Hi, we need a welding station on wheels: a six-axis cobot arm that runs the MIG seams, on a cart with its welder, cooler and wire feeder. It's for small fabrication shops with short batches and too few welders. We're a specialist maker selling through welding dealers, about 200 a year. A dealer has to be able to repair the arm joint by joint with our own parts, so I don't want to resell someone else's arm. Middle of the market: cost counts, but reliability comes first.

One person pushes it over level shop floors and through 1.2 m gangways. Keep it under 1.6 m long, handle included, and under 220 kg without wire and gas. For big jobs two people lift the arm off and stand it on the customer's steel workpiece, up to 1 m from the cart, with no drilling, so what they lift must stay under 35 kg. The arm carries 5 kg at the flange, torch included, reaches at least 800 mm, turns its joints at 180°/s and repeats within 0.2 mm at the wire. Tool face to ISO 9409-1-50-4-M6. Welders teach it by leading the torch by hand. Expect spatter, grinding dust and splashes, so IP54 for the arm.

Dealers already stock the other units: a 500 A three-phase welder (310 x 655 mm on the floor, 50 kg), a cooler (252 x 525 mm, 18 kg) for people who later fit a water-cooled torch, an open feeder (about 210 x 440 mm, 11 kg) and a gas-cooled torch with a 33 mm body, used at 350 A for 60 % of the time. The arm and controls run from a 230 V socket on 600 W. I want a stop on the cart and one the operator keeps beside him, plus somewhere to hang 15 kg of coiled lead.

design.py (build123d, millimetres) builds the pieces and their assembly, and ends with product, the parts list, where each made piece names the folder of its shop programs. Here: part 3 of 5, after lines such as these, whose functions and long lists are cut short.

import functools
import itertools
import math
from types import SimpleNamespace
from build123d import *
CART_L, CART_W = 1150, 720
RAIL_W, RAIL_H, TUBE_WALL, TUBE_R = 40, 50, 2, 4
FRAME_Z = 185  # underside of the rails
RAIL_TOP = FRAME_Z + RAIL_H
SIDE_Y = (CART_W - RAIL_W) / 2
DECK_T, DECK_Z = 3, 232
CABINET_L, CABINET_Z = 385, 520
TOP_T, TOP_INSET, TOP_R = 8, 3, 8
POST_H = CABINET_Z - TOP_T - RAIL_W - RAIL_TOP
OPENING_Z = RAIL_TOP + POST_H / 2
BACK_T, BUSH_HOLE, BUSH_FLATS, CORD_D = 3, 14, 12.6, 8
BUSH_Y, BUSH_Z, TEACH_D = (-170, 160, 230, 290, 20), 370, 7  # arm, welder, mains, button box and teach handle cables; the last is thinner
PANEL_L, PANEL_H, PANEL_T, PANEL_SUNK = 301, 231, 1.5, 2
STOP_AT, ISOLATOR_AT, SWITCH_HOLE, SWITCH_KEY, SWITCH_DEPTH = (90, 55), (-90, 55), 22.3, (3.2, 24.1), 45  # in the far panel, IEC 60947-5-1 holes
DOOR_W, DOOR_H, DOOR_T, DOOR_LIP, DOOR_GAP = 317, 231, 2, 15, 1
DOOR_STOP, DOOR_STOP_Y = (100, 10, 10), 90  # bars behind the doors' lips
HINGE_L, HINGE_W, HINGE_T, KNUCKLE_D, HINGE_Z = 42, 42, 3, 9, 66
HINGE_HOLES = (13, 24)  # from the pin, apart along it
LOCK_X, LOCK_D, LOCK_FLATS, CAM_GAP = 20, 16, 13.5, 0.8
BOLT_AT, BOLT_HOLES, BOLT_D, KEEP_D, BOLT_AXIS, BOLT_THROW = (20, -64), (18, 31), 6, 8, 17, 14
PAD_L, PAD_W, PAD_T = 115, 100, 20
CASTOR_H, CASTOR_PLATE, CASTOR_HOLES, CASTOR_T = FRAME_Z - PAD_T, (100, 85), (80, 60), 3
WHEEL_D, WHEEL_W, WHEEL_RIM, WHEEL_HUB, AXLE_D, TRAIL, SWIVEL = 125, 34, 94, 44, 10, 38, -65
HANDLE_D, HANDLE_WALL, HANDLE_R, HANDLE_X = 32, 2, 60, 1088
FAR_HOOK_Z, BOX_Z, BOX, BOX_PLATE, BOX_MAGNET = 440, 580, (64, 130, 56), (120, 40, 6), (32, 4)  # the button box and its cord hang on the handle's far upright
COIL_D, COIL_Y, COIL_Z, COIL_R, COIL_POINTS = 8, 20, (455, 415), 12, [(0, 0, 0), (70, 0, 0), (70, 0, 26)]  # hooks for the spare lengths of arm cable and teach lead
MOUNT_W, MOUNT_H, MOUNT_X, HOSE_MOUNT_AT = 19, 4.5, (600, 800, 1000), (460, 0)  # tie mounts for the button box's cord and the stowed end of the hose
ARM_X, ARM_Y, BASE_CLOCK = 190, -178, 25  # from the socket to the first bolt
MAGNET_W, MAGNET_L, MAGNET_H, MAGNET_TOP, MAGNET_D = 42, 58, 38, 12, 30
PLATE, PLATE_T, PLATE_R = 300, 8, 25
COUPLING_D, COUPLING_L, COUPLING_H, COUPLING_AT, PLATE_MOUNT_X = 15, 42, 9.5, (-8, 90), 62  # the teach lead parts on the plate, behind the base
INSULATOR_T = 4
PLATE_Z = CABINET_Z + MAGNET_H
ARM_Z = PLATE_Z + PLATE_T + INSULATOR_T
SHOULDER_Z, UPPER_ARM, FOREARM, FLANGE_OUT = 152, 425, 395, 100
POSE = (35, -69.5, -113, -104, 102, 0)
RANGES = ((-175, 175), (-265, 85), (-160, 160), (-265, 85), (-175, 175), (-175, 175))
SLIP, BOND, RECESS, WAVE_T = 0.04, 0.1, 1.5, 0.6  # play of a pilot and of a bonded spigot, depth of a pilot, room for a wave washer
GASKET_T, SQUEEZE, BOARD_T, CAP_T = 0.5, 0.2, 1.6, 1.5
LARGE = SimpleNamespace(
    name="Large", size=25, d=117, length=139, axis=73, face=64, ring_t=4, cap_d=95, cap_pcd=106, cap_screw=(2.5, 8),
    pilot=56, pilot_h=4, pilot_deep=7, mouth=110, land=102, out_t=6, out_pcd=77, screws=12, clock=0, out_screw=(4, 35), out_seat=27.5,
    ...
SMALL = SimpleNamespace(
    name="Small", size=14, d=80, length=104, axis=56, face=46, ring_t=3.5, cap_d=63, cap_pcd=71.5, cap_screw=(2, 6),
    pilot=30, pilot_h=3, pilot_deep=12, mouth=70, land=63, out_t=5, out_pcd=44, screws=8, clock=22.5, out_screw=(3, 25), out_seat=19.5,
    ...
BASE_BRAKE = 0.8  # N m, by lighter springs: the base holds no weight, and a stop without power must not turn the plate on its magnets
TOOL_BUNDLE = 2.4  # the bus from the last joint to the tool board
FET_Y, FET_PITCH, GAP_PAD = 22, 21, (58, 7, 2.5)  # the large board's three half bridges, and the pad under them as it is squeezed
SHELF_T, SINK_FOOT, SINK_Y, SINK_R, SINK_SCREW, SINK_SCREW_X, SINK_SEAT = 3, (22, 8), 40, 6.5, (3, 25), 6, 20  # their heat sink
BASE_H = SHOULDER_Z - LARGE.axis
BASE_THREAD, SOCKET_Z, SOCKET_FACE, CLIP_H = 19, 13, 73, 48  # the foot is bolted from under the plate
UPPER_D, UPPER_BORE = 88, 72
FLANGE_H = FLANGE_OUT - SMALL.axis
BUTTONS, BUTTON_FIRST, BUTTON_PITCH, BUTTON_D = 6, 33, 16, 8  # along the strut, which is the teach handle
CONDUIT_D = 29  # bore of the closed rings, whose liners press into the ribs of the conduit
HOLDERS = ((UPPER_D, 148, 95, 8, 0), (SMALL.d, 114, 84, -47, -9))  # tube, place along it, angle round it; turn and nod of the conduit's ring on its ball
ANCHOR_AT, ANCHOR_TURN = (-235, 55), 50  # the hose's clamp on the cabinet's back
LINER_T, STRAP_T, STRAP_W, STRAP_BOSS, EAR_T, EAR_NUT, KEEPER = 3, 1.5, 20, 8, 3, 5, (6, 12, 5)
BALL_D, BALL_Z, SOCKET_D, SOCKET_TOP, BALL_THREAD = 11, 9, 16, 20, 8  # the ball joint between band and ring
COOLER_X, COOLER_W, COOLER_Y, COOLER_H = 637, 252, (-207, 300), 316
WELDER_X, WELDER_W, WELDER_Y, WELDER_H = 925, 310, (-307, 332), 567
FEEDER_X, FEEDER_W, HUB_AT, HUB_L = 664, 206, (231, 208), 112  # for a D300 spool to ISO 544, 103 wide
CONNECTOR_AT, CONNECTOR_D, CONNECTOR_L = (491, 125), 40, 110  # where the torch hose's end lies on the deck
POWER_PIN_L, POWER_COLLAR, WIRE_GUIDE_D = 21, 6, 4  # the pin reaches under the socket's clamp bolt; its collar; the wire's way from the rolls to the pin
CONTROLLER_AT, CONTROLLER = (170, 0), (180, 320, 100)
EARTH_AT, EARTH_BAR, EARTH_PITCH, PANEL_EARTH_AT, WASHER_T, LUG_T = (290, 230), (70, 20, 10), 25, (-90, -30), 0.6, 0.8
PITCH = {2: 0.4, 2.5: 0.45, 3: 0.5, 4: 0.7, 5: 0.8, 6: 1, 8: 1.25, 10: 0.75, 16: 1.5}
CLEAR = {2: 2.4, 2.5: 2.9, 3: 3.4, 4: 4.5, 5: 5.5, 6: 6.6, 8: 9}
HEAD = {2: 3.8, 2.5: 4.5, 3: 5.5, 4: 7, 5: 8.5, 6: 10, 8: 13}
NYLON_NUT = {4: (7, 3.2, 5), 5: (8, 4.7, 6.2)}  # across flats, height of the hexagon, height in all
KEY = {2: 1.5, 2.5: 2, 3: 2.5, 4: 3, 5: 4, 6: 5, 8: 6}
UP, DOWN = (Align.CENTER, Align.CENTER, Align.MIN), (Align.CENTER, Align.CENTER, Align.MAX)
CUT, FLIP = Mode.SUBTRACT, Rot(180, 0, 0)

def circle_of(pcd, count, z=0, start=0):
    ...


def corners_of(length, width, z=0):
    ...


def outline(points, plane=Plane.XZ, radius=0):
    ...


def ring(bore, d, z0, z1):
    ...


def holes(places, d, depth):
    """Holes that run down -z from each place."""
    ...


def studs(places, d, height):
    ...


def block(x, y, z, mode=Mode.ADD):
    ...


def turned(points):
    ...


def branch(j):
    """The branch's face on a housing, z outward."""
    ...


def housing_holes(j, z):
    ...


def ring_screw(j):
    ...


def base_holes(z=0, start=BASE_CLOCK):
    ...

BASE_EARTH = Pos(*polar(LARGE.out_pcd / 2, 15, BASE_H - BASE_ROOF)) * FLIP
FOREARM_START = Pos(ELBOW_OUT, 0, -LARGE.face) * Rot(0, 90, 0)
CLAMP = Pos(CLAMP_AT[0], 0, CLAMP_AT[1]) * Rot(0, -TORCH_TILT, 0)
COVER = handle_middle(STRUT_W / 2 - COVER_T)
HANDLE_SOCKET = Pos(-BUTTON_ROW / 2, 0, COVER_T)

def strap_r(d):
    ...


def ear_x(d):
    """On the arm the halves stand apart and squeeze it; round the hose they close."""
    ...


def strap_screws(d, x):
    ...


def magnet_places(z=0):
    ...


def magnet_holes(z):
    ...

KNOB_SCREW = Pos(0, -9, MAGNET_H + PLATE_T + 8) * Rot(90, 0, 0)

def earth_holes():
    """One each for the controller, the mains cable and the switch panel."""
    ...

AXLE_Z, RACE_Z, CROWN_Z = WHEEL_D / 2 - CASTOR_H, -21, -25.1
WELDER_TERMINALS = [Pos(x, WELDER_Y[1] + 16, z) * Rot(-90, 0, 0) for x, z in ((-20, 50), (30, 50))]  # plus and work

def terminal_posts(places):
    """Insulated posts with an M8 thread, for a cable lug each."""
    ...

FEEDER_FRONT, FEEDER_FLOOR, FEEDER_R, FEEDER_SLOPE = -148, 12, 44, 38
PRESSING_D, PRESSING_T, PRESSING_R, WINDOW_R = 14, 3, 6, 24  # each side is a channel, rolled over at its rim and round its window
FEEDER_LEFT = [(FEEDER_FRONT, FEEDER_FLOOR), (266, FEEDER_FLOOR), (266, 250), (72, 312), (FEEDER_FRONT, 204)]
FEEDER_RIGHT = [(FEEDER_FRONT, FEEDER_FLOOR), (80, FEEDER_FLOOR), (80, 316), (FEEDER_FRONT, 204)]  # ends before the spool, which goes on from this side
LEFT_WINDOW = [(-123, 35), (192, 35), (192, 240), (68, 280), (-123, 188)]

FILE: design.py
RIGHT_WINDOW = [(-118, 38), (42, 38), (42, 262), (-118, 185)]
TIE_BAR_Z, TIE_BAR_W, APRON_Z = 118, 26, 74
FEEDER_HUB = Pos(-FEEDER_W / 2, *HUB_AT) * Rot(0, -90, 0)
FEEDER_TERMINAL = Pos(-FEEDER_W / 2 - 6, -38, 150) * Rot(0, -90, 0)
FEEDER_PANEL = Pos(0, FEEDER_FRONT + 2, 0) * Rot(90, 0, 0)
FEEDER_DESK, DESK, DESK_KNOBS = Pos(-32, FEEDER_FRONT + 2, 174) * Rot(FEEDER_SLOPE, 0, 0), (88, 140), (36, 104)
FEEDER_SCREWS = [Pos(-FEEDER_W / 2 - PRESSING_T, -126, TIE_BAR_Z) * Rot(0, -90, 0), Pos(-FEEDER_W / 2, -134, 88) * Rot(0, -90, 0), *(FEEDER_DESK * Pos(-34, along) for along in (16, 72))]
INCH_BUTTON, CARRYING_BAR = FEEDER_DESK * Pos(20, 72), Pos(0, 54, 288) * Rot(0, 90, 0)
WIRE_X, WIRE_Z, ROLL_D, ROLL_W, ROLL_GAP, ROLL_Y, HOUSING_X = 58, 128, 40, 20, 0.6, (-55, 15), (24, 44)  # the wire runs along y, between two pairs of rolls
FEED_ROLLS = [Pos(WIRE_X - ROLL_W / 2, y, WIRE_Z + side * (ROLL_D + ROLL_GAP) / 2) * Rot(0, 90, 0) for y in ROLL_Y for side in (-1, 1)]
FEEDER_MOTOR = Pos(-14, -50, 104) * Rot(0, -90, 0)
ADJUSTER = Pos(WIRE_X - 4, -14, 214) * Rot(78, 0, 0)
TORCH_SOCKET = Pos(WIRE_X, -104, WIRE_Z) * Rot(90, 0, 0)


def hub_holes():
    return [FEEDER_HUB * at for at in circle_of(56, 3)]


def feeder_side(corners, radii, window, side):
    plane, inward = Plane.YZ.offset(side * FEEDER_W / 2), -side
    with BuildPart() as pressing:
        with BuildSketch(plane) as blank:
            Polygon(*corners, align=None)
            for corner, radius in zip(corners, radii):
                fillet(blank.vertices().sort_by_distance((*corner, 0))[0], radius)
            add(outline(window, Plane.XY, WINDOW_R), mode=CUT)
        extrude(amount=inward * PRESSING_D)
        fillet(pressing.faces().sort_by(Axis.X)[-(side > 0)].edges(), PRESSING_R)
        with BuildSketch(plane.offset(inward * PRESSING_T)):
            add(blank.sketch_local)
            offset(amount=-PRESSING_R)
        extrude(amount=inward * PRESSING_D, mode=CUT)
    return pressing.part


def make_feeder_frame():
    half, inner = FEEDER_W / 2, FEEDER_W / 2 - PRESSING_T
    with BuildPart() as frame:
        with BuildSketch(Plane.YZ) as tray:  # the floor, which rounds up into the front apron
            for less, mode in ((2, Mode.ADD), (2 + PRESSING_T, CUT)):
                with Locations((FEEDER_FRONT + less, FEEDER_FLOOR + less)):
                    RectangleRounded(500, 200, FEEDER_R - less, align=(Align.MIN, Align.MIN), mode=mode)
            with Locations((FEEDER_FRONT, 0)):
                Rectangle(378, APRON_Z, align=(Align.MIN, Align.MIN), mode=Mode.INTERSECT)
        extrude(amount=half - PRESSING_R, both=True)
        add(feeder_side(FEEDER_LEFT, (FEEDER_R, 30, 26, 30, FEEDER_R), LEFT_WINDOW, -1))
        add(feeder_side(FEEDER_RIGHT, (FEEDER_R, 20, 14, FEEDER_R), RIGHT_WINDOW, 1))
        block((-half - PRESSING_T, -half), (-137, 215), (TIE_BAR_Z - TIE_BAR_W / 2, TIE_BAR_Z + TIE_BAR_W / 2))
        with Locations(Pos(0, -2, 262) * Rot(26, 0, 0)):  # cross bar
            Box(2 * inner, 26, 14)
        studs([CARRYING_BAR * Pos(0, 0, -inner)], 22, 2 * inner)
        with BuildSketch(Plane.YZ.offset(-half)):  # bead in the spool post
            with Locations((HUB_AT[0], 110)):
                SlotOverall(120, 16, rotation=90)
        extrude(amount=2, taper=30, mode=CUT)
        studs([FEEDER_HUB * FLIP * Pos(0, 0, PRESSING_T)], 50, PRESSING_D + HUB_L - PRESSING_T)  # braked hub for a spool with a 52 bore
        studs([at * FLIP * Pos(0, 0, PRESSING_T) for at in hub_holes()], 14, PRESSING_D - PRESSING_T)
        holes(hub_holes(), 8, 13)
        studs([Pos(0, 55) * at for at in corners_of(150, 310)], 26, FEEDER_FLOOR + 2)
    return frame.part


def make_feeder_box():
    """Front panel and sloping knob desk; behind them the gas valve and the post for the weld cable"""
    left, face, floor = PRESSING_D - FEEDER_W / 2, FEEDER_PANEL.position.Y, FEEDER_FLOOR + 2 + PRESSING_T
    with BuildPart() as box:
        with BuildSketch(Plane(FEEDER_DESK)):
            RectangleRounded(*DESK, 10, align=(Align.CENTER, Align.MIN))
        extrude(amount=-PRESSING_T)
        extrude(outline([(face, 164), (-20, 176), (-20, 240), (-42, 252), (face, 171.5)], Plane.YZ.offset(FEEDER_DESK.position.X)), DESK[0] / 2 - 4, both=True)
        block((left, 20), (face, face + PRESSING_T), (APRON_Z, 172))
        block((left, left + 6), (-58, -20), (floor, 190))
        block((left, -66), (-58, -20), (176, 190))
        block((left, -66), (-60, -30), (50, 86))
        for along in DESK_KNOBS:  # current and voltage knobs, each with a skirt and a pointer
            with Locations(FEEDER_DESK * Pos(0, along)):
                Cone(19, 17, 5, align=UP)
                Cone(13, 11, 22, align=UP)
                with Locations((0, 8, 0)):
                    Box(4, 16, 23, align=UP)
                with PolarLocations(26, 11, -60, 300, endpoint=True):  # ticks of the scale
                    Box(5, 1, 1.6, mode=CUT)
        terminal_posts([FEEDER_TERMINAL])
        with BuildSketch(Plane(INCH_BUTTON)):
            RegularPolygon(9, 6)
        extrude(amount=6)
    return box.part


def make_inch_button():
    return turned([(0, 6), (6, 6), (6, 16, 2), (0, 16)])


def make_feeder_insulator():
    """The drive carries the weld current, and stands on this plate"""
    with BuildPart() as plate:
        block((-10, 72), (-96, 50), (FEEDER_FLOOR + 2 + PRESSING_T, 24))
    return plate.part


def make_feeder_drive():
    """Cast roll housing, with the gear case on its back, the rolls' axles, the wire's guides and the post of the pressure adjuster."""
    front = TORCH_SOCKET.position.Y
    with BuildPart() as drive:
        extrude(outline([(-80, 24), (40, 24), (62, 100), (62, 176), (8, 176), (0, 228), (-28, 228), (-36, 176), (front, 176), (front, 96)], Plane.YZ.offset(HOUSING_X[0]), 10), HOUSING_X[1] - HOUSING_X[0])
        studs([FEEDER_MOTOR * FLIP], 76, HOUSING_X[0] - FEEDER_MOTOR.position.X)
        block((-6, 68), (-70, 30), (24, 32))
        studs([at * Pos(0, 0, -4) for at in FEED_ROLLS], 12, ROLL_W + 4)
        for y, length in ((front, 22), (sum(ROLL_Y) / 2 - 9, 18), (42, 16)):
            block((HOUSING_X[1], WIRE_X + 12), (y, y + length), (WIRE_Z - 12, WIRE_Z + 12))
        holes([TORCH_SOCKET], WIRE_GUIDE_D, 170)
    return drive.part


def make_feeder_motor():
    """A flat disc motor."""
    with BuildPart() as motor:
        revolve(outline([(0, 0), (54, 0), (54, 6), (50, 6), (50, 30), (40, 40), (18, 40), (16, 48), (0, 48)]), Axis.Z)
        fillet(motor.edges().filter_by(GeomType.CIRCLE).filter_by_position(Axis.Z, 30, 40), 5)
    return motor.part


def make_feed_roll():
    r, middle = ROLL_D / 2, ROLL_W / 2
    return turned([(6, 0), (r, 0, 1), (r, middle - 1), (r - 1, middle), (r, middle + 1), (r, ROLL_W, 1), (6, ROLL_W)])


def make_pressure_arm():
    """Lies over the upper rolls, and ends in a fork under the adjuster."""
    with BuildPart() as arm:
        extrude(outline([(50, 152), (50, 182), (-62, 182), (-68, 206), (-86, 206), (-86, 152)], Plane.YZ.offset(HOUSING_X[1]), 4), ROLL_W + 10)
        block((HOUSING_X[1], WIRE_X + ROLL_W / 2), (-78, 40), (140, 172), CUT)
        holes([Pos(WIRE_X, -90, 204) * Rot(90, 0, 0)], 18, 30)
    return arm.part


def make_pressure_adjuster():
    """Eye, graduated sleeve and fluted knob, along z."""
    with BuildPart() as adjuster:
        revolve(outline([(0, 0), (5, 0), (5, 14), (10, 14), (10, 38), (13, 38), (16, 78), (14, 82), (8, 82), (8, 80), (4, 80), (4, 84), (0, 84)]), Axis.Z)
        holes(circle_of(33, 10, 82), 5, 36)
        studs([Pos(-10, 0, 0) * Rot(0, 90, 0)], 16, 18)
    return adjuster.part


def make_torch_socket():
    """A block with a round mouth; the bolt on top clamps the power pin."""
    with BuildPart() as socket:
        Box(30, 34, 18, align=UP)
        studs(heights(18), 28, 10)
        holes(heights(28), 18.2, POWER_PIN_L + 1)
        holes(heights(28), WIRE_GUIDE_D, 28)
        for x, side, shank, head in ((0, 1, 36, 30), (-8, -1, 48, 28)):
            at = Pos(x, 0, 10) * Rot(-side * 90, 0, 0)
            studs([at * Pos(0, 0, 16)], 6, shank - 16)
            with BuildSketch(Plane(at).offset(head)):
                RegularPolygon(7, 6)
            extrude(amount=6)
    return socket.part


def make_gas_nipple():
    with BuildPart() as nipple:
        with BuildSketch():
            RegularPolygon(11, 6)
        extrude(amount=8)
        revolve(ring(6, 14, 8, 26), Axis.Z)
    return nipple.part


def make_control_socket():
    with BuildPart() as socket:
        revolve(outline([(0, 0), (23, 0), (23, 4, 1), (12, 4), (12, 9), (9, 9), (9, 3), (0, 3)]), Axis.Z)
        studs(circle_of(35, 3, 4, 30), 5, 1.5)  # screw heads
        studs(circle_of(8, 2, 3), 2.5, 5)
    return socket.part


# ---- Electrics in the cabinet
def make_controller():
    length, width, height = CONTROLLER
    with BuildPart() as box:
        Box(length, width, height, align=UP)
        fillet(box.edges().filter_by(Axis.Z), 5)
        Box(length - 20, width + 40, 2, align=UP)
        holes(corners_of(length - 40, width + 20, 2), CLEAR[5], 2)
        with Locations(*[(-length / 2, 12 * k, height / 2) for k in range(-8, 9)]):
            Box(4, 5, 60, mode=CUT)
    return box.part

def make_switch_body():
    with BuildPart() as body:
        revolve(outline([(0, -PANEL_T - 8), (11, -PANEL_T - 8), (11, 0), (15, 0), (15, 11, 1), (0, 11)]), Axis.Z)
        block((-1.45, 1.45), (10, 12.7), (0.2 - PANEL_T, 0))  # key
    return body.part


def make_switch_contacts():
    with BuildPart() as contacts:
        block((-18, 18), (-15, 15), (-SWITCH_DEPTH, -PANEL_T))
        holes(heights(-PANEL_T), 22, 9)
    return contacts.part


def make_stop_head():
    return turned([(0, 11), (9, 11), (9, 20), (20, 22), (20, 34, 5), (0, 36)])


def make_isolator_knob():
    with BuildPart() as knob:
        studs([Pos(0, 0, 11)], 28, 5)
        block((-20, 20), (-5, 5), (16, 30))
    return knob.part


def make_button_box():
    """Its back holds a magnet, so that it can be put wherever the operator stands."""
    with BuildPart() as box:
        Box(*BOX, align=UP)
        fillet(box.edges().filter_by(Axis.Z), 8)
        studs([Pos(0, -BOX[1] / 2, BOX[2] / 2) * Rot(90, 0, 0)], 18, 12)  # cable gland
        holes([FLIP], *BOX_MAGNET)
    return box.part


def make_box_button():
    return turned([(0, 0), (12, 0), (12, 6, 1), (9.5, 6), (9.5, 8, 1), (0, 8)])


# ---- Standard parts
def hex_key(size, z, depth):
    with BuildSketch(Plane.XY.offset(z)) as key:
        RegularPolygon(size / 2, 6, major_radius=False)
    extrude(key.sketch, -depth, mode=CUT)


@functools.cache
def make_socket_screw(d, length):
    with BuildPart() as screw:
        revolve(outline([(0, -length), (d / 2, -length, d / 10), (d / 2, 0), (HEAD[d] / 2, 0), (HEAD[d] / 2, d, d / 10), (0, d)]), Axis.Z)
        hex_key(KEY[d], d, 0.55 * d)
    return screw.part


@functools.cache
def make_button_screw(d, length):
    with BuildPart() as screw:
        revolve(outline([(0, -length), (d / 2, -length, d / 10), (d / 2, 0), (0.95 * d, 0), (0.95 * d, 0.1 * d), (0.75 * d, 0.37 * d), (0.42 * d, 0.55 * d), (0, 0.55 * d)]), Axis.Z)
        hex_key(0.6 * d, 0.55 * d, 0.4 * d)
    return screw.part


def make_hexagon_bolt(length):
    with BuildPart() as bolt:
        with BuildSketch():
            RegularPolygon(6.5, 6, major_radius=False)
        extrude(amount=5.3)
        Cylinder(4, length, align=DOWN)
    return bolt.part


def make_nylon_nut(d):
    flats, body, height = NYLON_NUT[d]
    with BuildPart() as nut:
        with BuildSketch():
            RegularPolygon(flats / 2, 6, major_radius=False)
        extrude(amount=body)
        Cylinder(flats / 2 - 0.3, height, align=UP)
        Hole(d / 2)
    return nut.part


def make_standoff(d, flats, length, stud):
    with BuildPart() as standoff:
        with BuildSketch():
            RegularPolygon(flats / 2, 6, major_radius=False)
        extrude(amount=length)
        Cylinder(d / 2, stud, align=DOWN)
        holes([Pos(0, 0, length)], d, 1.5 * d)
    return standoff.part


def make_set_screw(d, length, point):
    """point: the length of its tip's cone."""
    with BuildPart() as screw:
        revolve(outline([(0, -length), (d / 2 - point, -length), (d / 2, point - length), (d / 2, 0), (0, 0)]), Axis.Z)
        hex_key(d / 2, 0, 0.4 * length)
    return screw.part


def make_washer(bore, d, thickness):
    return turned([(bore / 2, 0), (d / 2, 0), (d / 2, thickness), (bore / 2, thickness)])


def make_pin(d, length):
    return turned([(0, 0), (d / 2, 0, d / 10), (d / 2, length, d / 10), (0, length)])


# ---- Where the joints stand: HOUSING[k] carries motor and flexspline, OUTPUT[k] is the face that it turns against
def spin(angle):
    return Rot(0, 0, angle)


BASE = Pos(ARM_X, ARM_Y, ARM_Z) * spin(-BASE_CLOCK)
HOUSING, OUTPUT = {}, {}
OUTPUT[1] = BASE * Pos(0, 0, BASE_H)
HOUSING[1] = OUTPUT[1] * spin(POSE[0])
OUTPUT[2] = HOUSING[1] * branch(LARGE)
HOUSING[2] = OUTPUT[2] * spin(270 + POSE[1])
UPPER = HOUSING[2] * branch(LARGE)
HOUSING[3] = HOUSING[2] * Pos(UPPER_ARM, 0, 0) * spin(180)
OUTPUT[3] = HOUSING[3] * spin(180 + POSE[2])
FORE = OUTPUT[3] * FOREARM_START
HOUSING[4] = OUTPUT[3] * Pos(FOREARM, 0, SMALL.axis - LARGE.face) * Rot(0, 180, 0)
OUTPUT[4] = HOUSING[4] * spin(90 - POSE[3])
HOUSING[5] = OUTPUT[4] * branch(SMALL).inverse()
OUTPUT[5] = HOUSING[5] * spin(180 - POSE[4])
HOUSING[6] = OUTPUT[5] * branch(SMALL).inverse()
OUTPUT[6] = HOUSING[6] * spin(180 - POSE[5])
PLUG = HOUSING[4] * branch(SMALL)
TOOL = OUTPUT[6] * FLIP
FLANGE = TOOL * Pos(0, 0, FLANGE_H)
TORCH = FLANGE * CLAMP
SIGNAL_PLUG = FLANGE * COVER * HANDLE_SOCKET * Pos(0, 0, 3)
JOINTS = {"Large": (1, 2, 3), "Small": (4, 5, 6)}
OWN = {"brake": (1,), "brake disc": (1,), "brake hub": (1,), "bus grommet": (3, 6)}  # the joints that have these pieces in a version of their own

ARM_CLAMPS = [tube * Pos(0, 0, along) * spin(angle) for tube, (d, along, angle, *_) in zip((UPPER, FORE), HOLDERS)]
HOLDER_STUDS = [at * Pos(strap_r(d) + STRAP_BOSS, 0, 0) for at, (d, *_) in zip(ARM_CLAMPS, HOLDERS)]
BALLS = [at * Rot(0, 90, 0) for at in HOLDER_STUDS]
RING_STEMS = [at * Pos(BALL_Z, 0, 0) * Rot(turn, nod, 0) * Pos(-BALL_Z, 0, 0) for at, (*_, turn, nod) in zip(HOLDER_STUDS, HOLDERS)]
CONDUIT_CLAMPS = [at * Pos(SOCKET_TOP + STRAP_BOSS + strap_r(CONDUIT_D), 0, 0) * spin(180) for at in RING_STEMS]
BACK = Plane((CABINET_L - TUBE_R - BACK_T, 0, DECK_Z), (0, 1, 0), (1, 0, 0)).location
CONDUIT_CLAMPS.append(Pos((BACK * Pos(*ANCHOR_AT, BACK_T + strap_r(CONDUIT_D) + STRAP_BOSS)).position) * Rot(ANCHOR_TURN, 0, 0) * spin(180))
CLAMPS = list(zip(ARM_CLAMPS + CONDUIT_CLAMPS, (UPPER_D, SMALL.d, *[CONDUIT_D] * 3)))

MAGNETS = [Pos(ARM_X, ARM_Y, CABINET_Z) * at for at in magnet_places()]
PADS = [Pos(CART_L / 2, 0, CASTOR_H) * at for at in corners_of(CART_L - PAD_L, CART_W - PAD_W)]
SWIVELS = [at * spin(SWIVEL) for at in PADS[2:]]
WHEELS = [at * Pos(0, 0, AXLE_Z) * Rot(90, 0, 0) for at in PADS[:2] + [fork * Pos(TRAIL, 0, 0) for fork in SWIVELS]]
PANELS = [Pos(CABINET_L / 2, 0, OPENING_Z) * spin(a) * Pos(0, PANEL_SUNK + PANEL_T - CART_W / 2, 0) * Rot(90, 0, 0) for a in (0, 180)]
DOORS = [Plane((0, side * DOOR_GAP, OPENING_Z), (0, side, 0), (1, 0, 0)).location for side in (-1, 1)]
HINGES = [door * Pos(DOOR_W + DOOR_GAP, y, 0) * Rot(0, 180, 0) for door in DOORS for y in (-HINGE_Z, HINGE_Z)]
LOCK = DOORS[0] * Pos(LOCK_X, 0, 0) * FLIP
DOOR_BOLT = DOORS[1] * Pos(*BOLT_AT, DOOR_T)
BUSHES = [BACK * Pos(y, BUSH_Z - DECK_Z) for y in BUSH_Y]
CART_EARTH = Pos(*EARTH_AT, DECK_Z + EARTH_BAR[2] / 2) * spin(90)
EARTHS = [*(CART_EARTH * at for at in earth_holes()), BASE * BASE_EARTH, PANELS[1] * Pos(*PANEL_EARTH_AT) * FLIP]
STOP, ISOLATOR = (PANELS[1] * Pos(*at, PANEL_T) for at in (STOP_AT, ISOLATOR_AT))
WELDER, COOLER, FEEDER = Pos(WELDER_X, 0, DECK_Z), Pos(COOLER_X, 0, DECK_Z), Pos(FEEDER_X, 0, DECK_Z + COOLER_H)
TERMINALS = [*(WELDER * at for at in WELDER_TERMINALS), FEEDER * FEEDER_TERMINAL]
LUG_WAYS = ([0, 0, 1], [0, 0, 1], [0, 1, 0])
BOOTS = [Plane(at.position, side, at.z_axis.direction).location for at, side in zip(TERMINALS, LUG_WAYS)]
CONNECTOR = Pos(*CONNECTOR_AT, DECK_Z + CONNECTOR_D / 2 - 1) * Rot(-90, 0, 0)
GAS_NUT, TRIGGER_PLUG = (Pos(x, 270, DECK_Z + r) * Rot(-90, 0, 0) for x, r in ((412, 9.5), (440, 11)))
COIL_HOOKS, FAR_HOOK = [Pos(CABINET_L - TUBE_R, COIL_Y, z) for z in COIL_Z], Pos(HANDLE_X + HANDLE_D / 2, SIDE_Y, FAR_HOOK_Z)
BUTTON_BOX = Plane((HANDLE_X + HANDLE_D / 2 + BOX_PLATE[2], SIDE_Y, BOX_Z), (0, 1, 0), (1, 0, 0)).location
BASE_BOLTS = [BASE * at * FLIP for at in base_holes(-INSULATOR_T - PLATE_T)]
PLATE_TOP = Pos(ARM_X, ARM_Y, PLATE_Z + PLATE_T)
TIE_MOUNTS = [*(Pos(x, SIDE_Y, RAIL_TOP) for x in MOUNT_X), Pos(*HOSE_MOUNT_AT, DECK_Z) * spin(80), PLATE_TOP * Pos(PLATE_MOUNT_X, COUPLING_AT[1])]
COUPLING_CLIP, COUPLING = PLATE_TOP * Pos(*COUPLING_AT) * Pos(-COUPLING_L / 2, 0), PLATE_TOP * Pos(*COUPLING_AT, COUPLING_H) * Rot(0, 90, 0)
DOOR_STOPS = [Pos(DOOR_LIP + 0.1 + DOOR_STOP[1] / 2, y * DOOR_STOP_Y, OPENING_Z + z * (POST_H - DOOR_STOP[2]) / 2) * spin(90) for z in (-1, 1) for y in (-1, 1)]
RAIL_Z, TOP_RAIL_Z = FRAME_Z + RAIL_H / 2, CABINET_Z - TOP_T - RAIL_W / 2


def hinge_screws(side, z):
    return [at * Pos(side * HINGE_HOLES[0], y * HINGE_HOLES[1] / 2, z) for at in HINGES for y in (-1, 1)]


def strap_screw_places():
    """On the upper arm's ring the keepers lie under the heads; on the arm's clamps, between the ears."""
    return [clamp * at for n, (clamp, d) in enumerate(CLAMPS) for at in strap_screws(d, -ear_x(d) - EAR_T - KEEPER[2] * (n == 2))]


def at_each(places, piece):
    return [at * piece for at in places]


def sharing(j, name):
    return [k for k in JOINTS[j.name] if k not in OWN.get(name, ())]


def housed(j, piece, places=(Pos(),), name=None):
    return at_each([HOUSING[k] * at for k in sharing(j, name) for at in places], piece)


def driven(j, piece, places=(Pos(),)):
    return at_each([OUTPUT[k] * at for k in JOINTS[j.name] for at in places], piece)


def heights(*z):
    return [Pos(0, 0, value) for value in z]


# ---- Parts list
WHITE, ORANGE = "#ececea paint", "#d9581c paint"


def point(at, *xyz):
    return [round(v, 3) for v in (at * Pos(*(xyz or (0, 0, 0)))).position]


def way(at, *xyz):
    return [round(v, 6) for v in (at * Pos(*(xyz or (0, 0, 1)))).position - at.position]


def copies(name, count, first=1):
    return [f"{name}-{first + n}" for n in range(count)]


def size_of(k):
    return LARGE if k in JOINTS["Large"] else SMALL


def all_in(k, name, count):
    """The copies of a piece that joint k has."""
    if k in OWN.get(name, ()):
        return copies(f"{AXES[k].capitalize()} {name}", count)
    return copies(f"{size_of(k).name} {name}", count, sharing(size_of(k), name).index(k) * count + 1)


def one_in(k, name):
    return all_in(k, name, 1)[0]


def made(material, finish, *names):
    return {name: {"folder": name.lower().replace(" ", "_"), "material": material, "finish": finish} for name in names}


def unit(name, *parts):
    """A bought unit: each part is (piece, material, finish, grams) and may end with its threads."""
    return {p[0]: {"bought": name, "material": p[1], "finish": p[2], "grams": p[3], **({"threads": p[4]} if p[4:] else {})} for p in parts}


def threads(places, d, depth, male=False, pitch=None):
    return [{"male": male, "d": d, "pitch": pitch or PITCH[d], "from": point(at), "to": point(at, 0, 0, -depth)} for at in places]


def standoff_entry(name, d, flats, length, stud):
    return unit(f"hexagon standoff M{d} x {length}, male-female, stud {stud}",
                (name, "brass", "nickel", round(length * flats ** 2 / 150, 1), threads(heights(0), d, stud, True) + threads(heights(length), d, 1.5 * d)))


def brake_entry(n, j, torque):
    body, disc, hub = (270, 24, 18) if j is LARGE else (50, 6, 7)
    return unit(f"spring-applied hollow brake {torque} N m, 48 V, {j.brake_d} x {j.brake_h}, disc on a splined hub", (f"{n} brake", "steel", "blackened steel", body),
                (f"{n} brake disc", "steel with friction lining", "grey steel", disc), (f"{n} brake hub", "steel", "bright steel", hub))


def grommet_entry(name, j, bundle):
    return unit(f"split grommet for a {bundle} bundle, hole {j.board_hole} in {BOARD_T} sheet", (name, "TPE", "black rubber", 1.1 if j is LARGE else 0.3))


def joint_pieces(j):
    n, pick = j.name, lambda large, small: large if j is LARGE else small
    bore, d, width = j.bearing
    return {
        **made("aluminium A356", WHITE, f"{n} housing"),  # heat-treated to T6 before machining
        **made("aluminium 6061-T6", "aluminium", f"{n} output flange", f"{n} output tube", f"{n} front flange", f"{n} motor case"),
        **made("steel C45", "blackened steel", f"{n} motor shaft"),
        **made("FR4", "green", f"{n} drive board"),
        **made("rubber NBR", "black rubber", f"{n} gasket"),
        **made("aluminium 6061-T6", WHITE, f"{n} cap"),
        **made("aluminium 6061-T6", "#e2491b paint", f"{n} cap ring"),
        **unit(f"strain wave reducer, hat component set {j.size}, high-torque series, 100 to 1, {pick(87, 10)} N m at 2000 rpm, {pick(140, 14)} mean load, {pick(204, 36)} peak",
               (f"{n} circular spline", "ductile iron", "grey steel", pick(180, 45)), (f"{n} flexspline", "alloy steel", "bright steel", pick(110, 42)),
               (f"{n} wave generator", "bearing steel", "bright steel", pick(150, 28))),
        **unit(f"crossed roller bearing for hat set {j.size}, {j.gear_d} outside, sealed",
               (f"{n} roller inner ring", "bearing steel", "bright steel", pick(340, 90)),
               (f"{n} roller outer ring", "bearing steel", "grey steel", pick(420, 160), threads(housing_holes(j, j.outer[1]), j.screw[0], j.outer[1] - j.outer[0]))),
        **unit(pick("frameless torque motor 85 x 15, 48 V, 1.6 N m at 10 A, 3000 rpm, with PTC thermistor", "frameless torque motor 50 x 8, 48 V, 0.25 N m at 1.6 A, 3000 rpm"),
               (f"{n} stator", "laminated silicon steel", "steel", pick(190, 40)), (f"{n} windings", "copper, potted", "copper", pick(175, 40)),
               (f"{n} rotor", "steel ring with neodymium magnets", "nickel", pick(134, 33))),
        **brake_entry(n, j, j.brake),
        **unit(f"dual absolute magnetic encoder {j.encoder_d}, two rings and reader, 19 bit, 3.3 V, serial",
               (f"{n} motor encoder ring", "steel with ferrite", "blackened steel", pick(48, 14)),
               (f"{n} joint encoder ring", "steel with ferrite", "blackened steel", pick(13, 6), threads([ring_screw(j)], 2, 3)),
               (f"{n} encoder reader", "glass-epoxy board", "#1c3f8c plastic", pick(9, 4))),
        **unit(f"ball bearing {pick(6806, 6803)}-2RS, {bore} x {d} x {width}",
               (f"{n} bearing inner ring", "bearing steel", "bright steel", pick(11, 3)), (f"{n} bearing outer ring", "bearing steel", "bright steel", pick(14, 5))),
        **unit(f"wave spring washer for a {d} bearing, {2 * WAVE_T} free, {pick(60, 25)} N", (f"{n} wave washer", "spring steel", "blackened steel", 0.5)),
        **unit("ball bearing {}-2RS, {} x {} x {}".format(pick(6704, 6700), *j.tail),
               (f"{n} tail inner ring", "bearing steel", "bright steel", pick(2.5, 0.8)), (f"{n} tail outer ring", "bearing steel", "bright steel", pick(3, 1.1))),
        **unit("shaft seal {} x {} x {}, NBR".format(*j.seal), (f"{n} shaft seal", "rubber NBR", "black rubber", pick(3, 1))),
        **unit("shaft seal {} x {} x {}, NBR".format(*j.inner_seal), (f"{n} inner seal", "rubber NBR", "black rubber", pick(2, 0.8))),
        **unit(f"outer lip seal {j.land} x {j.mouth}, NBR", (f"{n} output seal", "rubber NBR", "black rubber", pick(5, 3))),
        **grommet_entry(f"{n} bus grommet", j, j.bundle),
        **unit(f"edge clip for a {j.bundle} bundle, on {BOARD_T} sheet", (f"{n} edge clip", "PA6", "white plastic", 0.1)),
        f"{n} ring screw": {"bought": "ISO4026 M2x3", "finish": "blackened steel"}, f"{n} output dowel": {"bought": "ISO2338 {}x{}".format(*j.dowel), "finish": "bright steel"},
        **standoff_entry(f"{n} reader standoff", *j.post), **standoff_entry(f"{n} board standoff", *j.spacer),
        **{f"{n} {name} screw": {"bought": "ISO4762 M{}x{}".format(*size), "finish": "zinc steel" if name == "cap" else "blackened steel"} for name, size in
           (("output", j.out_screw), ("housing", j.screw), ("brake", j.brake_screw), ("board", j.board_screw), ("cap", j.cap_screw))}}


def pipe_clamp(name, d):
    return unit(f"lined two-screw pipe clamp {d}, stainless, boss M8",
                (f"{name} saddle", "stainless steel", "chrome", 30 + d // 3,
                 threads(strap_screws(d, ear_x(d)), 6, EAR_T + EAR_NUT) + threads([Pos(strap_r(d) + STRAP_BOSS, 0, 0) * Rot(0, 90, 0)], 8, STRAP_BOSS + STRAP_T)),
                (f"{name} strap", "stainless steel", "chrome", 12 + d // 3), (f"{name} liner", "rubber EPDM", "#2a55b8 plastic", d // 6))


def parts_list():
    """Screws without a lock nut or lock washer are set in medium thread locker; the faces that shut in a gear's grease take anaerobic flange sealant."""
    standard = {"Panel screw": "ISO7380 M5x8", "Hinge screw": "ISO7380 M4x8", "Door screw": "ISO7380 M4x12", "Door nut": "ISO10511 M4",
                "Controller nut": "ISO7040 M5", "Panel earth screw": "ISO7380 M5x12", "Panel earth nut": "ISO7040 M5",
                "Bolt case screw": "ISO7380 M3x5", "Castor bolt": "ISO4017 M8x12", "Anchor bolt": "ISO4017 M8x12",
                "Controller screw": "ISO7380 M5x12", "Earth screw": "ISO7380 M5x8", "Magnet screw": "ISO4762 M5x30", "Base bolt": "ISO4762 M8x35", "Upper arm screw": "ISO4762 M4x12",
                "Forearm screw": "ISO4762 M3x12", "Tool flange screw": "ISO4762 M3x25", "Tool board screw": "ISO4762 M2x4",
                "Large sink screw": "ISO4762 M{}x{}".format(*SINK_SCREW), "Upper arm dowel": "ISO2338 4x10", "Plug dowel": "ISO2338 3x8", "Tool flange dowel": "ISO2338 3x8",
                "Adapter dowel": "ISO2338 6x16", "Adapter screw": "ISO4762 M6x16", "Strut screw": "ISO4762 M5x20", "Seat screw": "ISO4762 M5x20",
                "Strut back screw": "ISO4762 M4x20", "Holder dowel": "ISO2338 4x10", "Cover screw": "ISO4762 M2x6", "Hub bolt": "ISO4017 M8x12", "Terminal bolt": "ISO4017 M8x12",
                "Clamp screw": "ISO4762 M4x25", "Strap screw": "ISO7380 M6x20"}
    neck, nut = threads(heights(0), 22, PANEL_T + 8, True, 1.5), threads(heights(-PANEL_T), 22, 9, False, 1.5)
    black, yellow, red = "#1b1b1d plastic", "#f0a012 plastic", "#c8101e plastic"
    return {
        **made("mild steel S235", WHITE, "Side rail", "Front rail", "Rear rail", "Cross member", "Deck", "Front post", "Rear post", "Top rail", "Top side rail",
               "Cabinet top", "Cabinet back", "Panel strip", "Castor pad", "Earth bar", "Handle", "Handle gusset", "Door stop", "Box plate"),
        **made("structural steel S355", WHITE, "Cable hook", "Coil hook"),
        **made("steel DC01", ORANGE, "Side panel", "Switch panel", "Lock door", "Bolt door"),
        **made("stainless steel 304", "grey steel", "Magnet plate"),
        **made("phenolic laminate", "#e6e6e0 plastic", "Insulating disc"),
        **made("aluminium A356", WHITE, "Base", "Elbow"),  # heat-treated to T6 before machining
        **made("aluminium 6061-T6", WHITE, "Upper arm", "Forearm"),
        **made("aluminium 6061-T6", "aluminium", "Forearm plug", "Wrist collar", "Tool flange", "Torch adapter", "Torch strut", "Clamp seat", "Clamp cap", "Large heat sink"),
        **made("aluminium 5052-H32", "aluminium", "Handle cover"),
        **made("silicone", "#8d9096 plastic", "Band"),
        **made("acrylic", "#f4f8f4 plastic", "Light ring"),
        **made("FR4", "green", "Tool board"),
        **joint_pieces(LARGE), **joint_pieces(SMALL), **standoff_entry("Tool board standoff", *SMALL.spacer),
        **pipe_clamp("Upper arm", UPPER_D), **pipe_clamp("Forearm", SMALL.d), **pipe_clamp("Conduit", CONDUIT_D),
        **{name: {"bought": size, "finish": "blackened steel" if size.startswith("ISO4762") else "zinc steel"} for name, size in standard.items()},
        **unit("in-line ball joint M8, ball 11", ("Ball stud", "alloy steel", "chrome", 12, threads(heights(0), 8, BALL_THREAD, True)),
               ("Ball socket", "steel", "chrome", 18, threads(heights(SOCKET_TOP + BALL_THREAD), 8, BALL_THREAD, True))),
        **unit("grooved pin 3 x 8, ISO 8740, 3.2 over its ridges", ("Forearm pin", "steel", "zinc steel", 0.4)),
        **unit("cone-point set screw ISO 4027 M4 x 6", ("Plug screw", "alloy steel", "zinc steel", 0.4, threads(heights(0), 4, 4.2, True))),
        **unit("insulating dowel 8 x 20, glass epoxy, ground", ("Base dowel", "phenolic laminate", "#d8d8c8 plastic", 1.8)),
        **brake_entry("Base", LARGE, BASE_BRAKE), **grommet_entry("Elbow bus grommet", LARGE, SMALL.bundle),
        **grommet_entry("Wrist 3 bus grommet", SMALL, TOOL_BUNDLE), **grommet_entry("Tool grommet", SMALL, TOOL_BUNDLE),
        **unit("thermal gap pad {} x {} x 3, soft silicone, 5 W/mK".format(*GAP_PAD), ("Large gap pad", "silicone", "#7f9fc4 plastic", 3)),
        **unit("insulating shoulder sleeve M8 x 11, flange 15, glass epoxy", ("Bolt sleeve", "phenolic laminate", "#d8d8c8 plastic", 1)),
        **unit("small washer ISO 7092, 8.4 x 15 x 1.6", ("Base washer", "steel", "zinc steel", 1.5)),
        **unit("insulating end cap 15 x 14, silicone", ("Bolt cap", "silicone", "#e6e6e0 plastic", 1)),
        **unit("insulating terminal boot for a 70 mm2 lug on a 24 post", ("Terminal boot", "rubber EPDM", "black rubber", 14)),
        **unit("knurled knob screw M6 x 20, head 20", ("Anchor knob", "steel and PA6", black, 12, threads(heights(0), 6, 20, True))),
        **unit(f"snap-in cord grip for a {TEACH_D} cord, hole 14 with flats 12.6, holds 150 N", ("Teach lead bush", "PA6", "black plastic", 2.2)),
        **unit("snap-in cord grip for an 8 cord, hole 14 with flats 12.6, holds 150 N", ("Cable bush", "PA6", "black plastic", 2.1)),
        **unit(f"stand-off clip for a {LARGE.bundle} bundle, {CLIP_H} high, stud M5", ("Base clip", "PA6", "white plastic", 2, threads(heights(0), 5, 8, True))),
        **unit("self-adhesive cable tie mount 19 x 19", ("Tie mount", "PA6", "white plastic", 0.8)),
        **unit(f"self-adhesive clip for a {COUPLING_D} round connector", ("Coupling clip", "PA6", black, 1.2)),
        **unit("M12 cable socket, 8 poles, 30 V 2 A, moulded on its lead", ("Teach coupling", "PA6 and brass", black, 16)),
        **unit("serrated lock washer DIN 6798 A 5.3", ("Earth lock washer", "spring steel", "zinc steel", 0.2)),
        **unit("cabinet butt hinge 42 x 42, stainless", ("Fixed hinge leaf", "stainless steel", "stainless steel", 30), ("Moving hinge leaf", "stainless steel", "stainless steel", 22)),
        **unit("cam lock 16 x 15, cam 30, with key", ("Lock barrel", "zinc die-cast", "chrome", 14, threads(heights(0), LOCK_D, DOOR_LIP, True, 1)),
               ("Lock nut", "zinc steel", "zinc steel", 3, threads(heights(-DOOR_T), LOCK_D, 3, False, 1)), ("Lock plug", "zinc die-cast", "nickel", 16), ("Lock cam", "zinc steel", "zinc steel", 6)),
        **unit("barrel bolt 48, bolt 6, with a ball detent at both ends", ("Bolt case", "zinc die-cast", "zinc steel", 40, threads(corners_of(*BOLT_HOLES, 3), 3, 3)), ("Door bolt", "zinc steel", "zinc steel", 17)),
        **unit("fixed castor, polyurethane 125 x 34, plate 100 x 85, 180 kg", ("Fixed fork", "zinc steel", "zinc steel", 480),
               ("Front wheel", "PA6", "#5d6266 plastic", 200), ("Front tyre", "polyurethane rubber", "#3c1418 plastic", 200)),
        **unit("swivel castor with brake, polyurethane 125 x 34, plate 100 x 85, 180 kg", ("Swivel plate", "zinc steel", "zinc steel", 304), ("Swivel fork", "zinc steel", "zinc steel", 513),
               ("Brake pedal", "zinc steel", "zinc steel", 90), ("Rear wheel", "PA6", "#5d6266 plastic", 200), ("Rear tyre", "polyurethane rubber", "#3c1418 plastic", 200)),
        **unit("switchable magnet 30, 680 N, with detent", ("Magnet poles", "soft steel", "nickel", 320, threads(magnet_holes(MAGNET_H - MAGNET_TOP), 5, 12)),
               ("Fixed magnet", "neodymium magnet", "nickel", 64), ("Magnet collar", "aluminium", "#c8102e paint", 70),
               ("Turning magnet", "neodymium magnet", "nickel", 85), ("Magnet knob", "PA6", black, 15, threads([KNOB_SCREW * Pos(0, 0, -1)], 4, 3))),
        "Knob screw": {"bought": "ISO4026 M4x4", "finish": "zinc steel"},
        **unit("robot controller, 230 V in, 48 V 600 W out, 10 A arm fuse, 51 V brake chopper with a 5 ohm 100 W resistor, two-channel timed stop relay, welder interface", ("Controller", "steel", "light grey paint", 5000)),
        **unit("two-channel emergency stop switch, 22 mm hole, 24 V", ("Stop button", "PA6", yellow, 14, neck), ("Stop contacts", "PA6", "grey plastic", 32, nut), ("Stop button head", "PA6", red, 14)),
        **unit("corded button box with a magnet in its back: two-channel emergency stop, start and pause buttons, 24 V", ("Button box", "PC", yellow, 236), ("Box stop head", "PA6", red, 18),
               ("Box button", "PA6", "#1c8a3c plastic", 6), ("Box magnet", "neodymium magnet", "nickel", 24)),
        **unit("rotary isolator switch 22 mm, 2 poles, 230 V 16 A", ("Isolator", "PA6", yellow, 14, neck), ("Isolator contacts", "PA6", "grey plastic", 46, nut), ("Isolator knob", "PA6", red, 8)),
        **unit("inverter MIG welder 500 A, 380 V three-phase", ("Welder base", "steel and ABS", black, 9000, threads(WELDER_TERMINALS, 8, 14)), ("Welder case", "steel and ABS", yellow, 33000),
               ("Welder hood", "steel and ABS", "#26262a plastic", 7000), ("Welder grip", "ABS", yellow, 20), ("Welder panel", "steel", "#3a4048 paint", 600),
               ("Welder display", "PC", "#7a1a1a plastic", 10), ("Welder job display", "PC", "#7a1a1a plastic", 4),
               ("Welder screw", "steel", "blackened steel", 1), ("Welder knob cap", "aluminium", "aluminium", 1)),
        **unit("torch water cooler 9 l, with pump, radiator and fan", ("Cooler case", "steel", "#b80c1c paint", 17000), ("Cooler front", "steel", "#111113 paint", 800),
               ("Level window", "PC", "#b9bcc2 plastic", 8), ("Cooler switch", "PA6", red, 10), ("Cooler port", "brass", red, 25), ("Filler cap", "PP", "white plastic", 15)),
        **unit("MIG feeder unit, open frame, four rolls, 24 V", ("Feeder frame", "steel", "#161616 paint", 5500, threads(hub_holes(), 8, 13)),
               ("Feeder box", "steel", "#1f2122 paint", 1500, threads([FEEDER_TERMINAL], 8, 14)),
               ("Feeder insulator", "phenolic laminate", "#9a5016 plastic", 300), ("Feeder drive", "aluminium and steel", "#55565a paint", 1100),
               ("Feeder motor", "steel and copper", "zinc steel", 1200), ("Feed roll", "steel", "bright steel", 160), ("Pressure arm", "aluminium", "aluminium", 180), ("Pressure adjuster", "steel and PA6", black, 80),
               ("Torch socket", "brass", "brass", 90), ("Gas nipple", "brass", "brass", 35), ("Control socket", "zinc die-cast", "#1d4560 paint", 40),
               ("Feeder screw", "steel", "zinc steel", 1), ("Inch button", "PA6", "white plastic", 1), ("Carrying sleeve", "steel", "chrome", 40)),
        **unit("robot MIG torch 350 A, gas-cooled, 26 degree neck", ("Torch body", "PA6-GF30 and brass", black, 420), ("Neck collar", "silicone", "#f2c010 plastic", 10),
               ("Torch neck", "copper, sleeved", black, 210), ("Tip holder", "brass", "brass", 55), ("Contact tip", "copper", "copper", 8), ("Gas nozzle", "copper", "nickel", 40)),
        **unit("torch hose connector 350 A, power pin 18 with wire liner", ("Torch connector", "PA6", black, 160), ("Power pin", "brass", "brass", 175)),
        **unit("gas union nut M14 x 1.5 with hose nipple", ("Gas nut", "brass", "brass", 38)),
        **unit("round cable plug 18, 2 poles, 24 V", ("Trigger plug", "zinc die-cast", "nickel", 30)),
        **unit("screw keeper ring 6 x 12 x 5", ("Screw keeper", "PA6", red, 0.5)),
        **unit("domed push button 8 mm, stainless, 24 V", ("Teach button", "stainless steel", "chrome", 2.5, threads(heights(0), BUTTON_D, 8, True, 0.75))),
        **unit("M8 panel socket, 8 poles, 30 V 1.5 A", ("Handle socket", "brass", "nickel", 4, threads(heights(0), 10, 6, True) + threads(heights(3), 8, 7, False, 1))),
        **unit("push button 10 mm, stainless, 24 V", ("Guide button", "stainless steel", "stainless steel", 5, threads(heights(0), 10, 9, True))),
        **unit("M8 panel socket, 4 poles, 30 V 3 A", ("Tool socket", "brass", "blackened steel", 5, threads(heights(0), 10, 9, True))),
        **unit("M17 panel socket, 5 poles, 63 V 20 A", ("Base socket", "zinc die-cast", "nickel", 25, threads(heights(0), 16, 12, True) + threads(heights(12), 17, 9, True, 1))),
        **unit("M17 cable plug, 5 poles, 63 V 20 A", ("Arm plug", "zinc die-cast", black, 45, threads(heights(12), 17, 8, False, 1))),
        **unit("M8 angled plug, 8 poles", ("Signal plug", "PA6 and brass", black, 10, threads(heights(0), 8, 7, True, 1)))}


# ---- What moves as one, and what holds it together
LINKS = ("cart", "shoulder link", "upper arm", "forearm", "first wrist link", "second wrist link", "tool")
AXES = (None, "base", "shoulder", "elbow", "wrist 1", "wrist 2", "wrist 3")
SIDES = ("near", "far")
BUSH_COPIES = [*copies("Cable bush", len(BUSHES) - 1), "Teach lead bush-1"]


def housing_link(k):
    """The first two housings turn about their outputs; the others stand still and drive them."""
    return LINKS[k if k < 3 else k - 1]


def output_link(k):
    return LINKS[k - 1 if k < 3 else k]


def holder_copies(n, name):
    return [f"{name} saddle-1", f"{name} strap-1", *copies(f"{name} liner", 2), f"Ball stud-{n}", *copies("Strap screw", 2, 2 * n - 1), *copies("Screw keeper", 2, 2 * n - 1)]


def ring_copies(n):
    return [f"Ball socket-{n}", f"Conduit saddle-{n}", f"Conduit strap-{n}", *copies("Conduit liner", 2, 2 * n - 1), *copies("Strap screw", 2, 2 * n + 3)]


TORCH_PARTS = ["Torch body-1", "Neck collar-1", "Torch neck-1", "Tip holder-1", "Contact tip-1", "Gas nozzle-1"]


def bodies():
    out = {link: [] for link in LINKS}
    for k in HOUSING:
        screws = size_of(k).screws
        still = {"housing": 1, "roller outer ring": 1, "flexspline": 1, "front flange": 1, "shaft seal": 1, "bearing outer ring": 2, "wave washer": 1, "motor case": 1, "housing screw": screws,
                 "stator": 1, "windings": 1, "brake": 1, "brake screw": 3, "reader standoff": 3, "encoder reader": 1, "board standoff": 3, "drive board": 1,
                 "board screw": 3, "bus grommet": 1, "edge clip": 1, "gasket": 1, "cap": 1, "cap ring": 1, "cap screw": 4}
        if k in JOINTS["Large"]:
            still |= {"heat sink": 1, "sink screw": 2, "gap pad": 1}
        slow = {"output flange": 1, "output tube": 1, "output seal": 1, "circular spline": 1, "roller inner ring": 1, "output screw": screws, "output dowel": 1,
                "inner seal": 1, "tail inner ring": 1, "joint encoder ring": 1, "ring screw": 1}
        fast = {"motor shaft": 1, "wave generator": 1, "bearing inner ring": 2, "rotor": 1, "tail outer ring": 1, "brake hub": 1, "brake disc": 1, "motor encoder ring": 1}
        for body, counts in ((housing_link(k), still), (output_link(k), slow), (f"{AXES[k]} rotor", fast)):
            out.setdefault(body, []).extend(c for name, count in counts.items() for c in all_in(k, name, count))
    out["upper arm"] += ["Upper arm-1", *copies("Upper arm screw", 24), *copies("Upper arm dowel", 4), *copies("Band", 2), *holder_copies(1, "Upper arm")]
    out["forearm"] += ["Elbow-1", "Forearm-1", "Forearm plug-1", *copies("Forearm screw", 8), *copies("Forearm pin", 2), "Plug dowel-1", *copies("Plug screw", 3),
                       *holder_copies(2, "Forearm")]
    out["tool"] += ["Wrist collar-1", "Light ring-1", "Tool flange-1", *copies("Tool flange screw", 6), "Tool flange dowel-1", *copies("Tool board standoff", 2), "Tool board-1", "Tool grommet-1",
                    *copies("Tool board screw", 2), "Guide button-1", "Tool socket-1", "Torch adapter-1", "Adapter dowel-1", *copies("Adapter screw", 4), "Torch strut-1",
                    *copies("Strut screw", 2), "Clamp seat-1", *copies("Seat screw", 2), "Clamp cap-1", *copies("Clamp screw", 4), "Signal plug-1", *TORCH_PARTS,
                    "Strut back screw-1", *copies("Holder dowel", 5), *copies("Teach button", BUTTONS), "Handle cover-1", "Handle socket-1", *copies("Cover screw", 4)]
    out["upper arm ring"], out["forearm ring"] = ring_copies(1) + copies("Screw keeper", 2, 5), ring_copies(2)
    out["near door"] = ["Lock door-1", *copies("Moving hinge leaf", 2), *copies("Door screw", 4), *copies("Door nut", 4), "Lock barrel-1", "Lock nut-1"]
    out["far door"] = ["Bolt door-1", *copies("Moving hinge leaf", 2, 3), *copies("Door screw", 4, 5), *copies("Door nut", 4, 5), "Bolt case-1", *copies("Bolt case screw", 4)]
    out["lock"], out["bolt"] = ["Lock plug-1", "Lock cam-1"], ["Door bolt-1"]
    for n, side in enumerate(SIDES, 1):
        out[f"{side} front wheel"], out[f"{side} rear wheel"] = [f"Front wheel-{n}", f"Front tyre-{n}"], [f"Rear wheel-{n}", f"Rear tyre-{n}"]
        out[f"{side} swivel"] = [f"Swivel fork-{n}", f"Brake pedal-{n}"]
    return {**out, **{f"magnet {n}": [f"Turning magnet-{n}", f"Magnet knob-{n}", f"Knob screw-{n}"] for n in range(1, 5)}}


def hinge(name, on, at, moves=None, sense=1, **more):
    return {"name": name, "type": "hinge", "on": on, "moves": moves or name, "at": point(at), "axis": way(at, 0, 0, sense), **more}

def joints():
    """The ranges are the arm's own. On the cart, its programs keep the shoulder between -195 and 10, and the elbow under 90 for the hose."""
    out = []
    for k, at in HOUSING.items():
        out.append(hinge(AXES[k], LINKS[k - 1], at, LINKS[k], 1 if k < 4 else -1, range=[end - POSE[k - 1] for end in RANGES[k - 1]]))
    out += [hinge(f"{AXES[k]} rotor", housing_link(k), at) for k, at in HOUSING.items()]
    out += [{**hinge(f"{link} ring", link, at * Pos(0, 0, BALL_Z), slack=True), "type": "ball"} for link, at in zip(LINKS[2:], BALLS)]  # the hose turns them
    pin = Pos(0, 0, KNUCKLE_D / 2) * Rot(90, 0, 0)
    out += [hinge("near door", "cart", HINGES[0] * pin, range=[0, 170], after={"lock": 90}),
            hinge("far door", "cart", HINGES[2] * pin, range=[0, 170], after={"lock": 90, "bolt": BOLT_THROW}),
            hinge("lock", "near door", LOCK, range=[0, 90], holds_by=["Lock plug-1", "Lock barrel-1"]),
            {"name": "bolt", "type": "slide", "on": "far door", "moves": "bolt", "at": point(DOOR_BOLT, 0, 0, BOLT_AXIS), "axis": [0, 0, 1], "range": [0, BOLT_THROW],
             "holds_by": ["Door bolt-1", "Bolt case-1"]}]
    for n, side in enumerate(SIDES):
        out += [hinge(f"{side} front wheel", "cart", WHEELS[n]), hinge(f"{side} swivel", "cart", SWIVELS[n]), hinge(f"{side} rear wheel", f"{side} swivel", WHEELS[n + 2])]
    return out + [hinge(f"magnet {n}", "cart", at, range=[0, 180], holds_by=[f"Turning magnet-{n}", f"Magnet collar-{n}"]) for n, at in enumerate(MAGNETS, 1)]


def joins():
    rails, posts = copies("Side rail", 2), copies("Front post", 2) + copies("Rear post", 2)
    seams = [(rail, other) for rail in rails for other in ("Front rail-1", "Rear rail-1", "Handle-1", *copies("Cross member", 3))]  # MAG, stitched along the sheets
    seams += [("Deck-1", other) for other in (*rails, *copies("Cross member", 3), "Earth bar-1")]
    seams += [*zip(posts, rails * 2), *zip(copies("Castor pad", 4), rails * 2), *zip(posts, copies("Top side rail", 2) * 2)]
    seams += [(top, other) for top in copies("Top rail", 2) for other in ("Cabinet top-1", *copies("Top side rail", 2))]
    seams += [*zip(copies("Panel strip", 4), (posts[0], posts[2], posts[3], posts[1])), ("Cabinet back-1", posts[2]), ("Cabinet back-1", posts[3])]
    seams += [(hook, "Cabinet back-1") for hook in copies("Coil hook", 2)] + [(gusset, other) for gusset, rail in zip(copies("Handle gusset", 2), rails) for other in (rail, "Handle-1")]
    seams += [(other, "Handle-1") for other in (*copies("Cable hook", 2), "Box plate-1")] + list(zip(copies("Door stop", 4), ["Front rail-1"] * 2 + ["Top rail-1"] * 2))
    out = [[a, b, "weld"] for a, b in seams]
    for k in HOUSING:
        for a, b, how in (("output tube", "output flange", "glue"), ("inner seal", "output flange", "press"), ("output seal", "output flange", "press"),
                          ("stator", "motor case", "glue"), ("rotor", "motor shaft", "glue"), ("shaft seal", "front flange", "press"), ("wave generator", "motor shaft", "press"),
                          ("brake hub", "motor shaft", "press"), ("motor encoder ring", "motor shaft", "glue"), ("tail outer ring", "motor shaft", "glue"),
                          ("edge clip", "drive board", "clamp"), ("cap", "cap ring", "glue")):
            out.append([one_in(k, a), one_in(k, b), how])
        out += [[inner, one_in(k, "motor shaft"), "press"] for inner in all_in(k, "bearing inner ring", 2)]
        out.append([all_in(k, "bearing outer ring", 2)[0], one_in(k, "front flange"), "glue"])
    out += [[one_in(k, "gap pad"), one_in(k, "heat sink"), "glue"] for k in JOINTS["Large"]]
    out += [["Forearm-1", "Elbow-1", "glue"], ["Forearm plug-1", "Forearm-1", "glue"], ["Light ring-1", "Wrist collar-1", "glue"], ["Plug dowel-1", one_in(4, "housing"), "press"]]
    out += [[pin, "Magnet plate-1", "glue"] for pin in copies("Base dowel", 2)] + [[f"Upper arm dowel-{n + 1}", one_in(2 + n // 2, "housing"), "press"] for n in range(4)]
    out += [[pin, host, "press"] for pin, host in zip(copies("Holder dowel", 5), ["Torch adapter-1"] * 2 + ["Torch strut-1"] * 2 + ["Clamp seat-1"])]
    out += [[pin, "Forearm-1", "press"] for pin in copies("Forearm pin", 2)] + [[band, "Upper arm-1", "press"] for band in copies("Band", 2)]
    out += [[foot, "Cabinet top-1", "magnet"] for foot in copies("Magnet poles", 4)]  # only with the knobs turned on
    out += [[bush, "Cabinet back-1", "snap"] for bush in BUSH_COPIES]
    out += [[cap, sleeve, "press"] for cap, sleeve in zip(copies("Bolt cap", 4), copies("Bolt sleeve", 4))]
    out += [[boot, post, "press"] for boot, post in zip(copies("Terminal boot", 3), ("Welder base-1", "Welder base-1", "Feeder box-1"))]
    out += [[mount, host, "glue"] for mount, host in zip(copies("Tie mount", len(TIE_MOUNTS)), [rails[1]] * len(MOUNT_X) + ["Deck-1", "Magnet plate-1"])]
    out += [["Coupling clip-1", "Magnet plate-1", "glue"], ["Teach coupling-1", "Coupling clip-1", "snap"]]
    out += [["Welder base-1", "Deck-1", "rests"], ["Cooler case-1", "Deck-1", "rests"], ["Feeder frame-1", "Cooler case-1", "rests"]]
    out += [[end, "Deck-1", "rests"] for end in ("Torch connector-1", "Gas nut-1", "Trigger plug-1")] + [["Box magnet-1", "Box plate-1", "magnet"]]
    return out + [[f"{name} liner-1", f"{name}-1", "clamp"] for name in ("Upper arm", "Forearm")]


# ---- Order of assembly
ABOVE, BELOW, FRONT, REAR, NEAR, FAR = [0, 0, 1], [0, 0, -1], [-1, 0, 0], [1, 0, 0], [0, -1, 0], [0, 1, 0]


def put(names, side=None, travel=60):
    return {"put": [names] if isinstance(names, str) else list(names), **({"from": side, "travel": travel} if side else {})}


def led_in(names, *moves):
    """Each move is (way, length), from the piece's place outward."""
    return {**put(names), "path": [[v * length for v in side] for side, length in moves]}


def group(name, steps, side, travel):
    return [{"group": name, "steps": steps}, put(f"@{name}", side, travel)]


def joint_steps(k):
    """The motor is built and run
    beforehand as a cartridge. All comes off again by screws, from the cap end."""
    j, name, cap, out = size_of(k), AXES[k], way(HOUSING[k]), way(HOUSING[k], 0, 0, -1)
    far = j.length + 20
    step = lambda side, *names: put([one_in(k, n) for n in names], side, far)
    many = lambda piece, count: put(all_in(k, piece, count), cap, far)
    front, rear = zip(all_in(k, "bearing inner ring", 2), all_in(k, "bearing outer ring", 2))
    shaft = [step(None, "motor shaft"), step(cap, "rotor"), put(front, out, far), put(rear, cap, far), step(cap, "brake hub"), step(cap, "tail inner ring", "tail outer ring")]
    motor = [step(None, "motor case"), step(out, "stator", "windings"), step(out, "wave washer"), *group(f"{name} shaft", shaft, out, far),
             *group(f"{name} motor front", [step(None, "front flange"), step(cap, "shaft seal")], out, far),
             step(out, "wave generator"), step(cap, "brake", "brake disc"), many("brake screw", 3), step(cap, "motor encoder ring"), many("reader standoff", 3)]
    output = [step(None, "output flange"), step(cap, "output tube"), step(cap, "inner seal"), step(cap, "output seal")]
    cooling = [step(cap, "heat sink"), many("sink screw", 2), step(cap, "gap pad")] if j is LARGE else []
    return [step(cap, "output dowel"), *group(f"{name} output", output, cap, far),
            step(cap, "circular spline"), step(cap, "roller inner ring", "roller outer ring"), many("output screw", j.screws), step(cap, "flexspline"),
            *group(f"{name} motor", motor, cap, far), step(cap, "joint encoder ring"), put(one_in(k, "ring screw"), way(OUTPUT[k] * ring_screw(j)), 20),
            step(cap, "housing"), many("housing screw", j.screws), step(cap, "encoder reader"), many("board standoff", 3), *cooling,
            *group(f"{name} board", [step(None, "drive board"), put(one_in(k, "edge clip"), way(HOUSING[k], 1, 0, 0), 10)], cap, far), many("board screw", 3), step(cap, "bus grommet")]
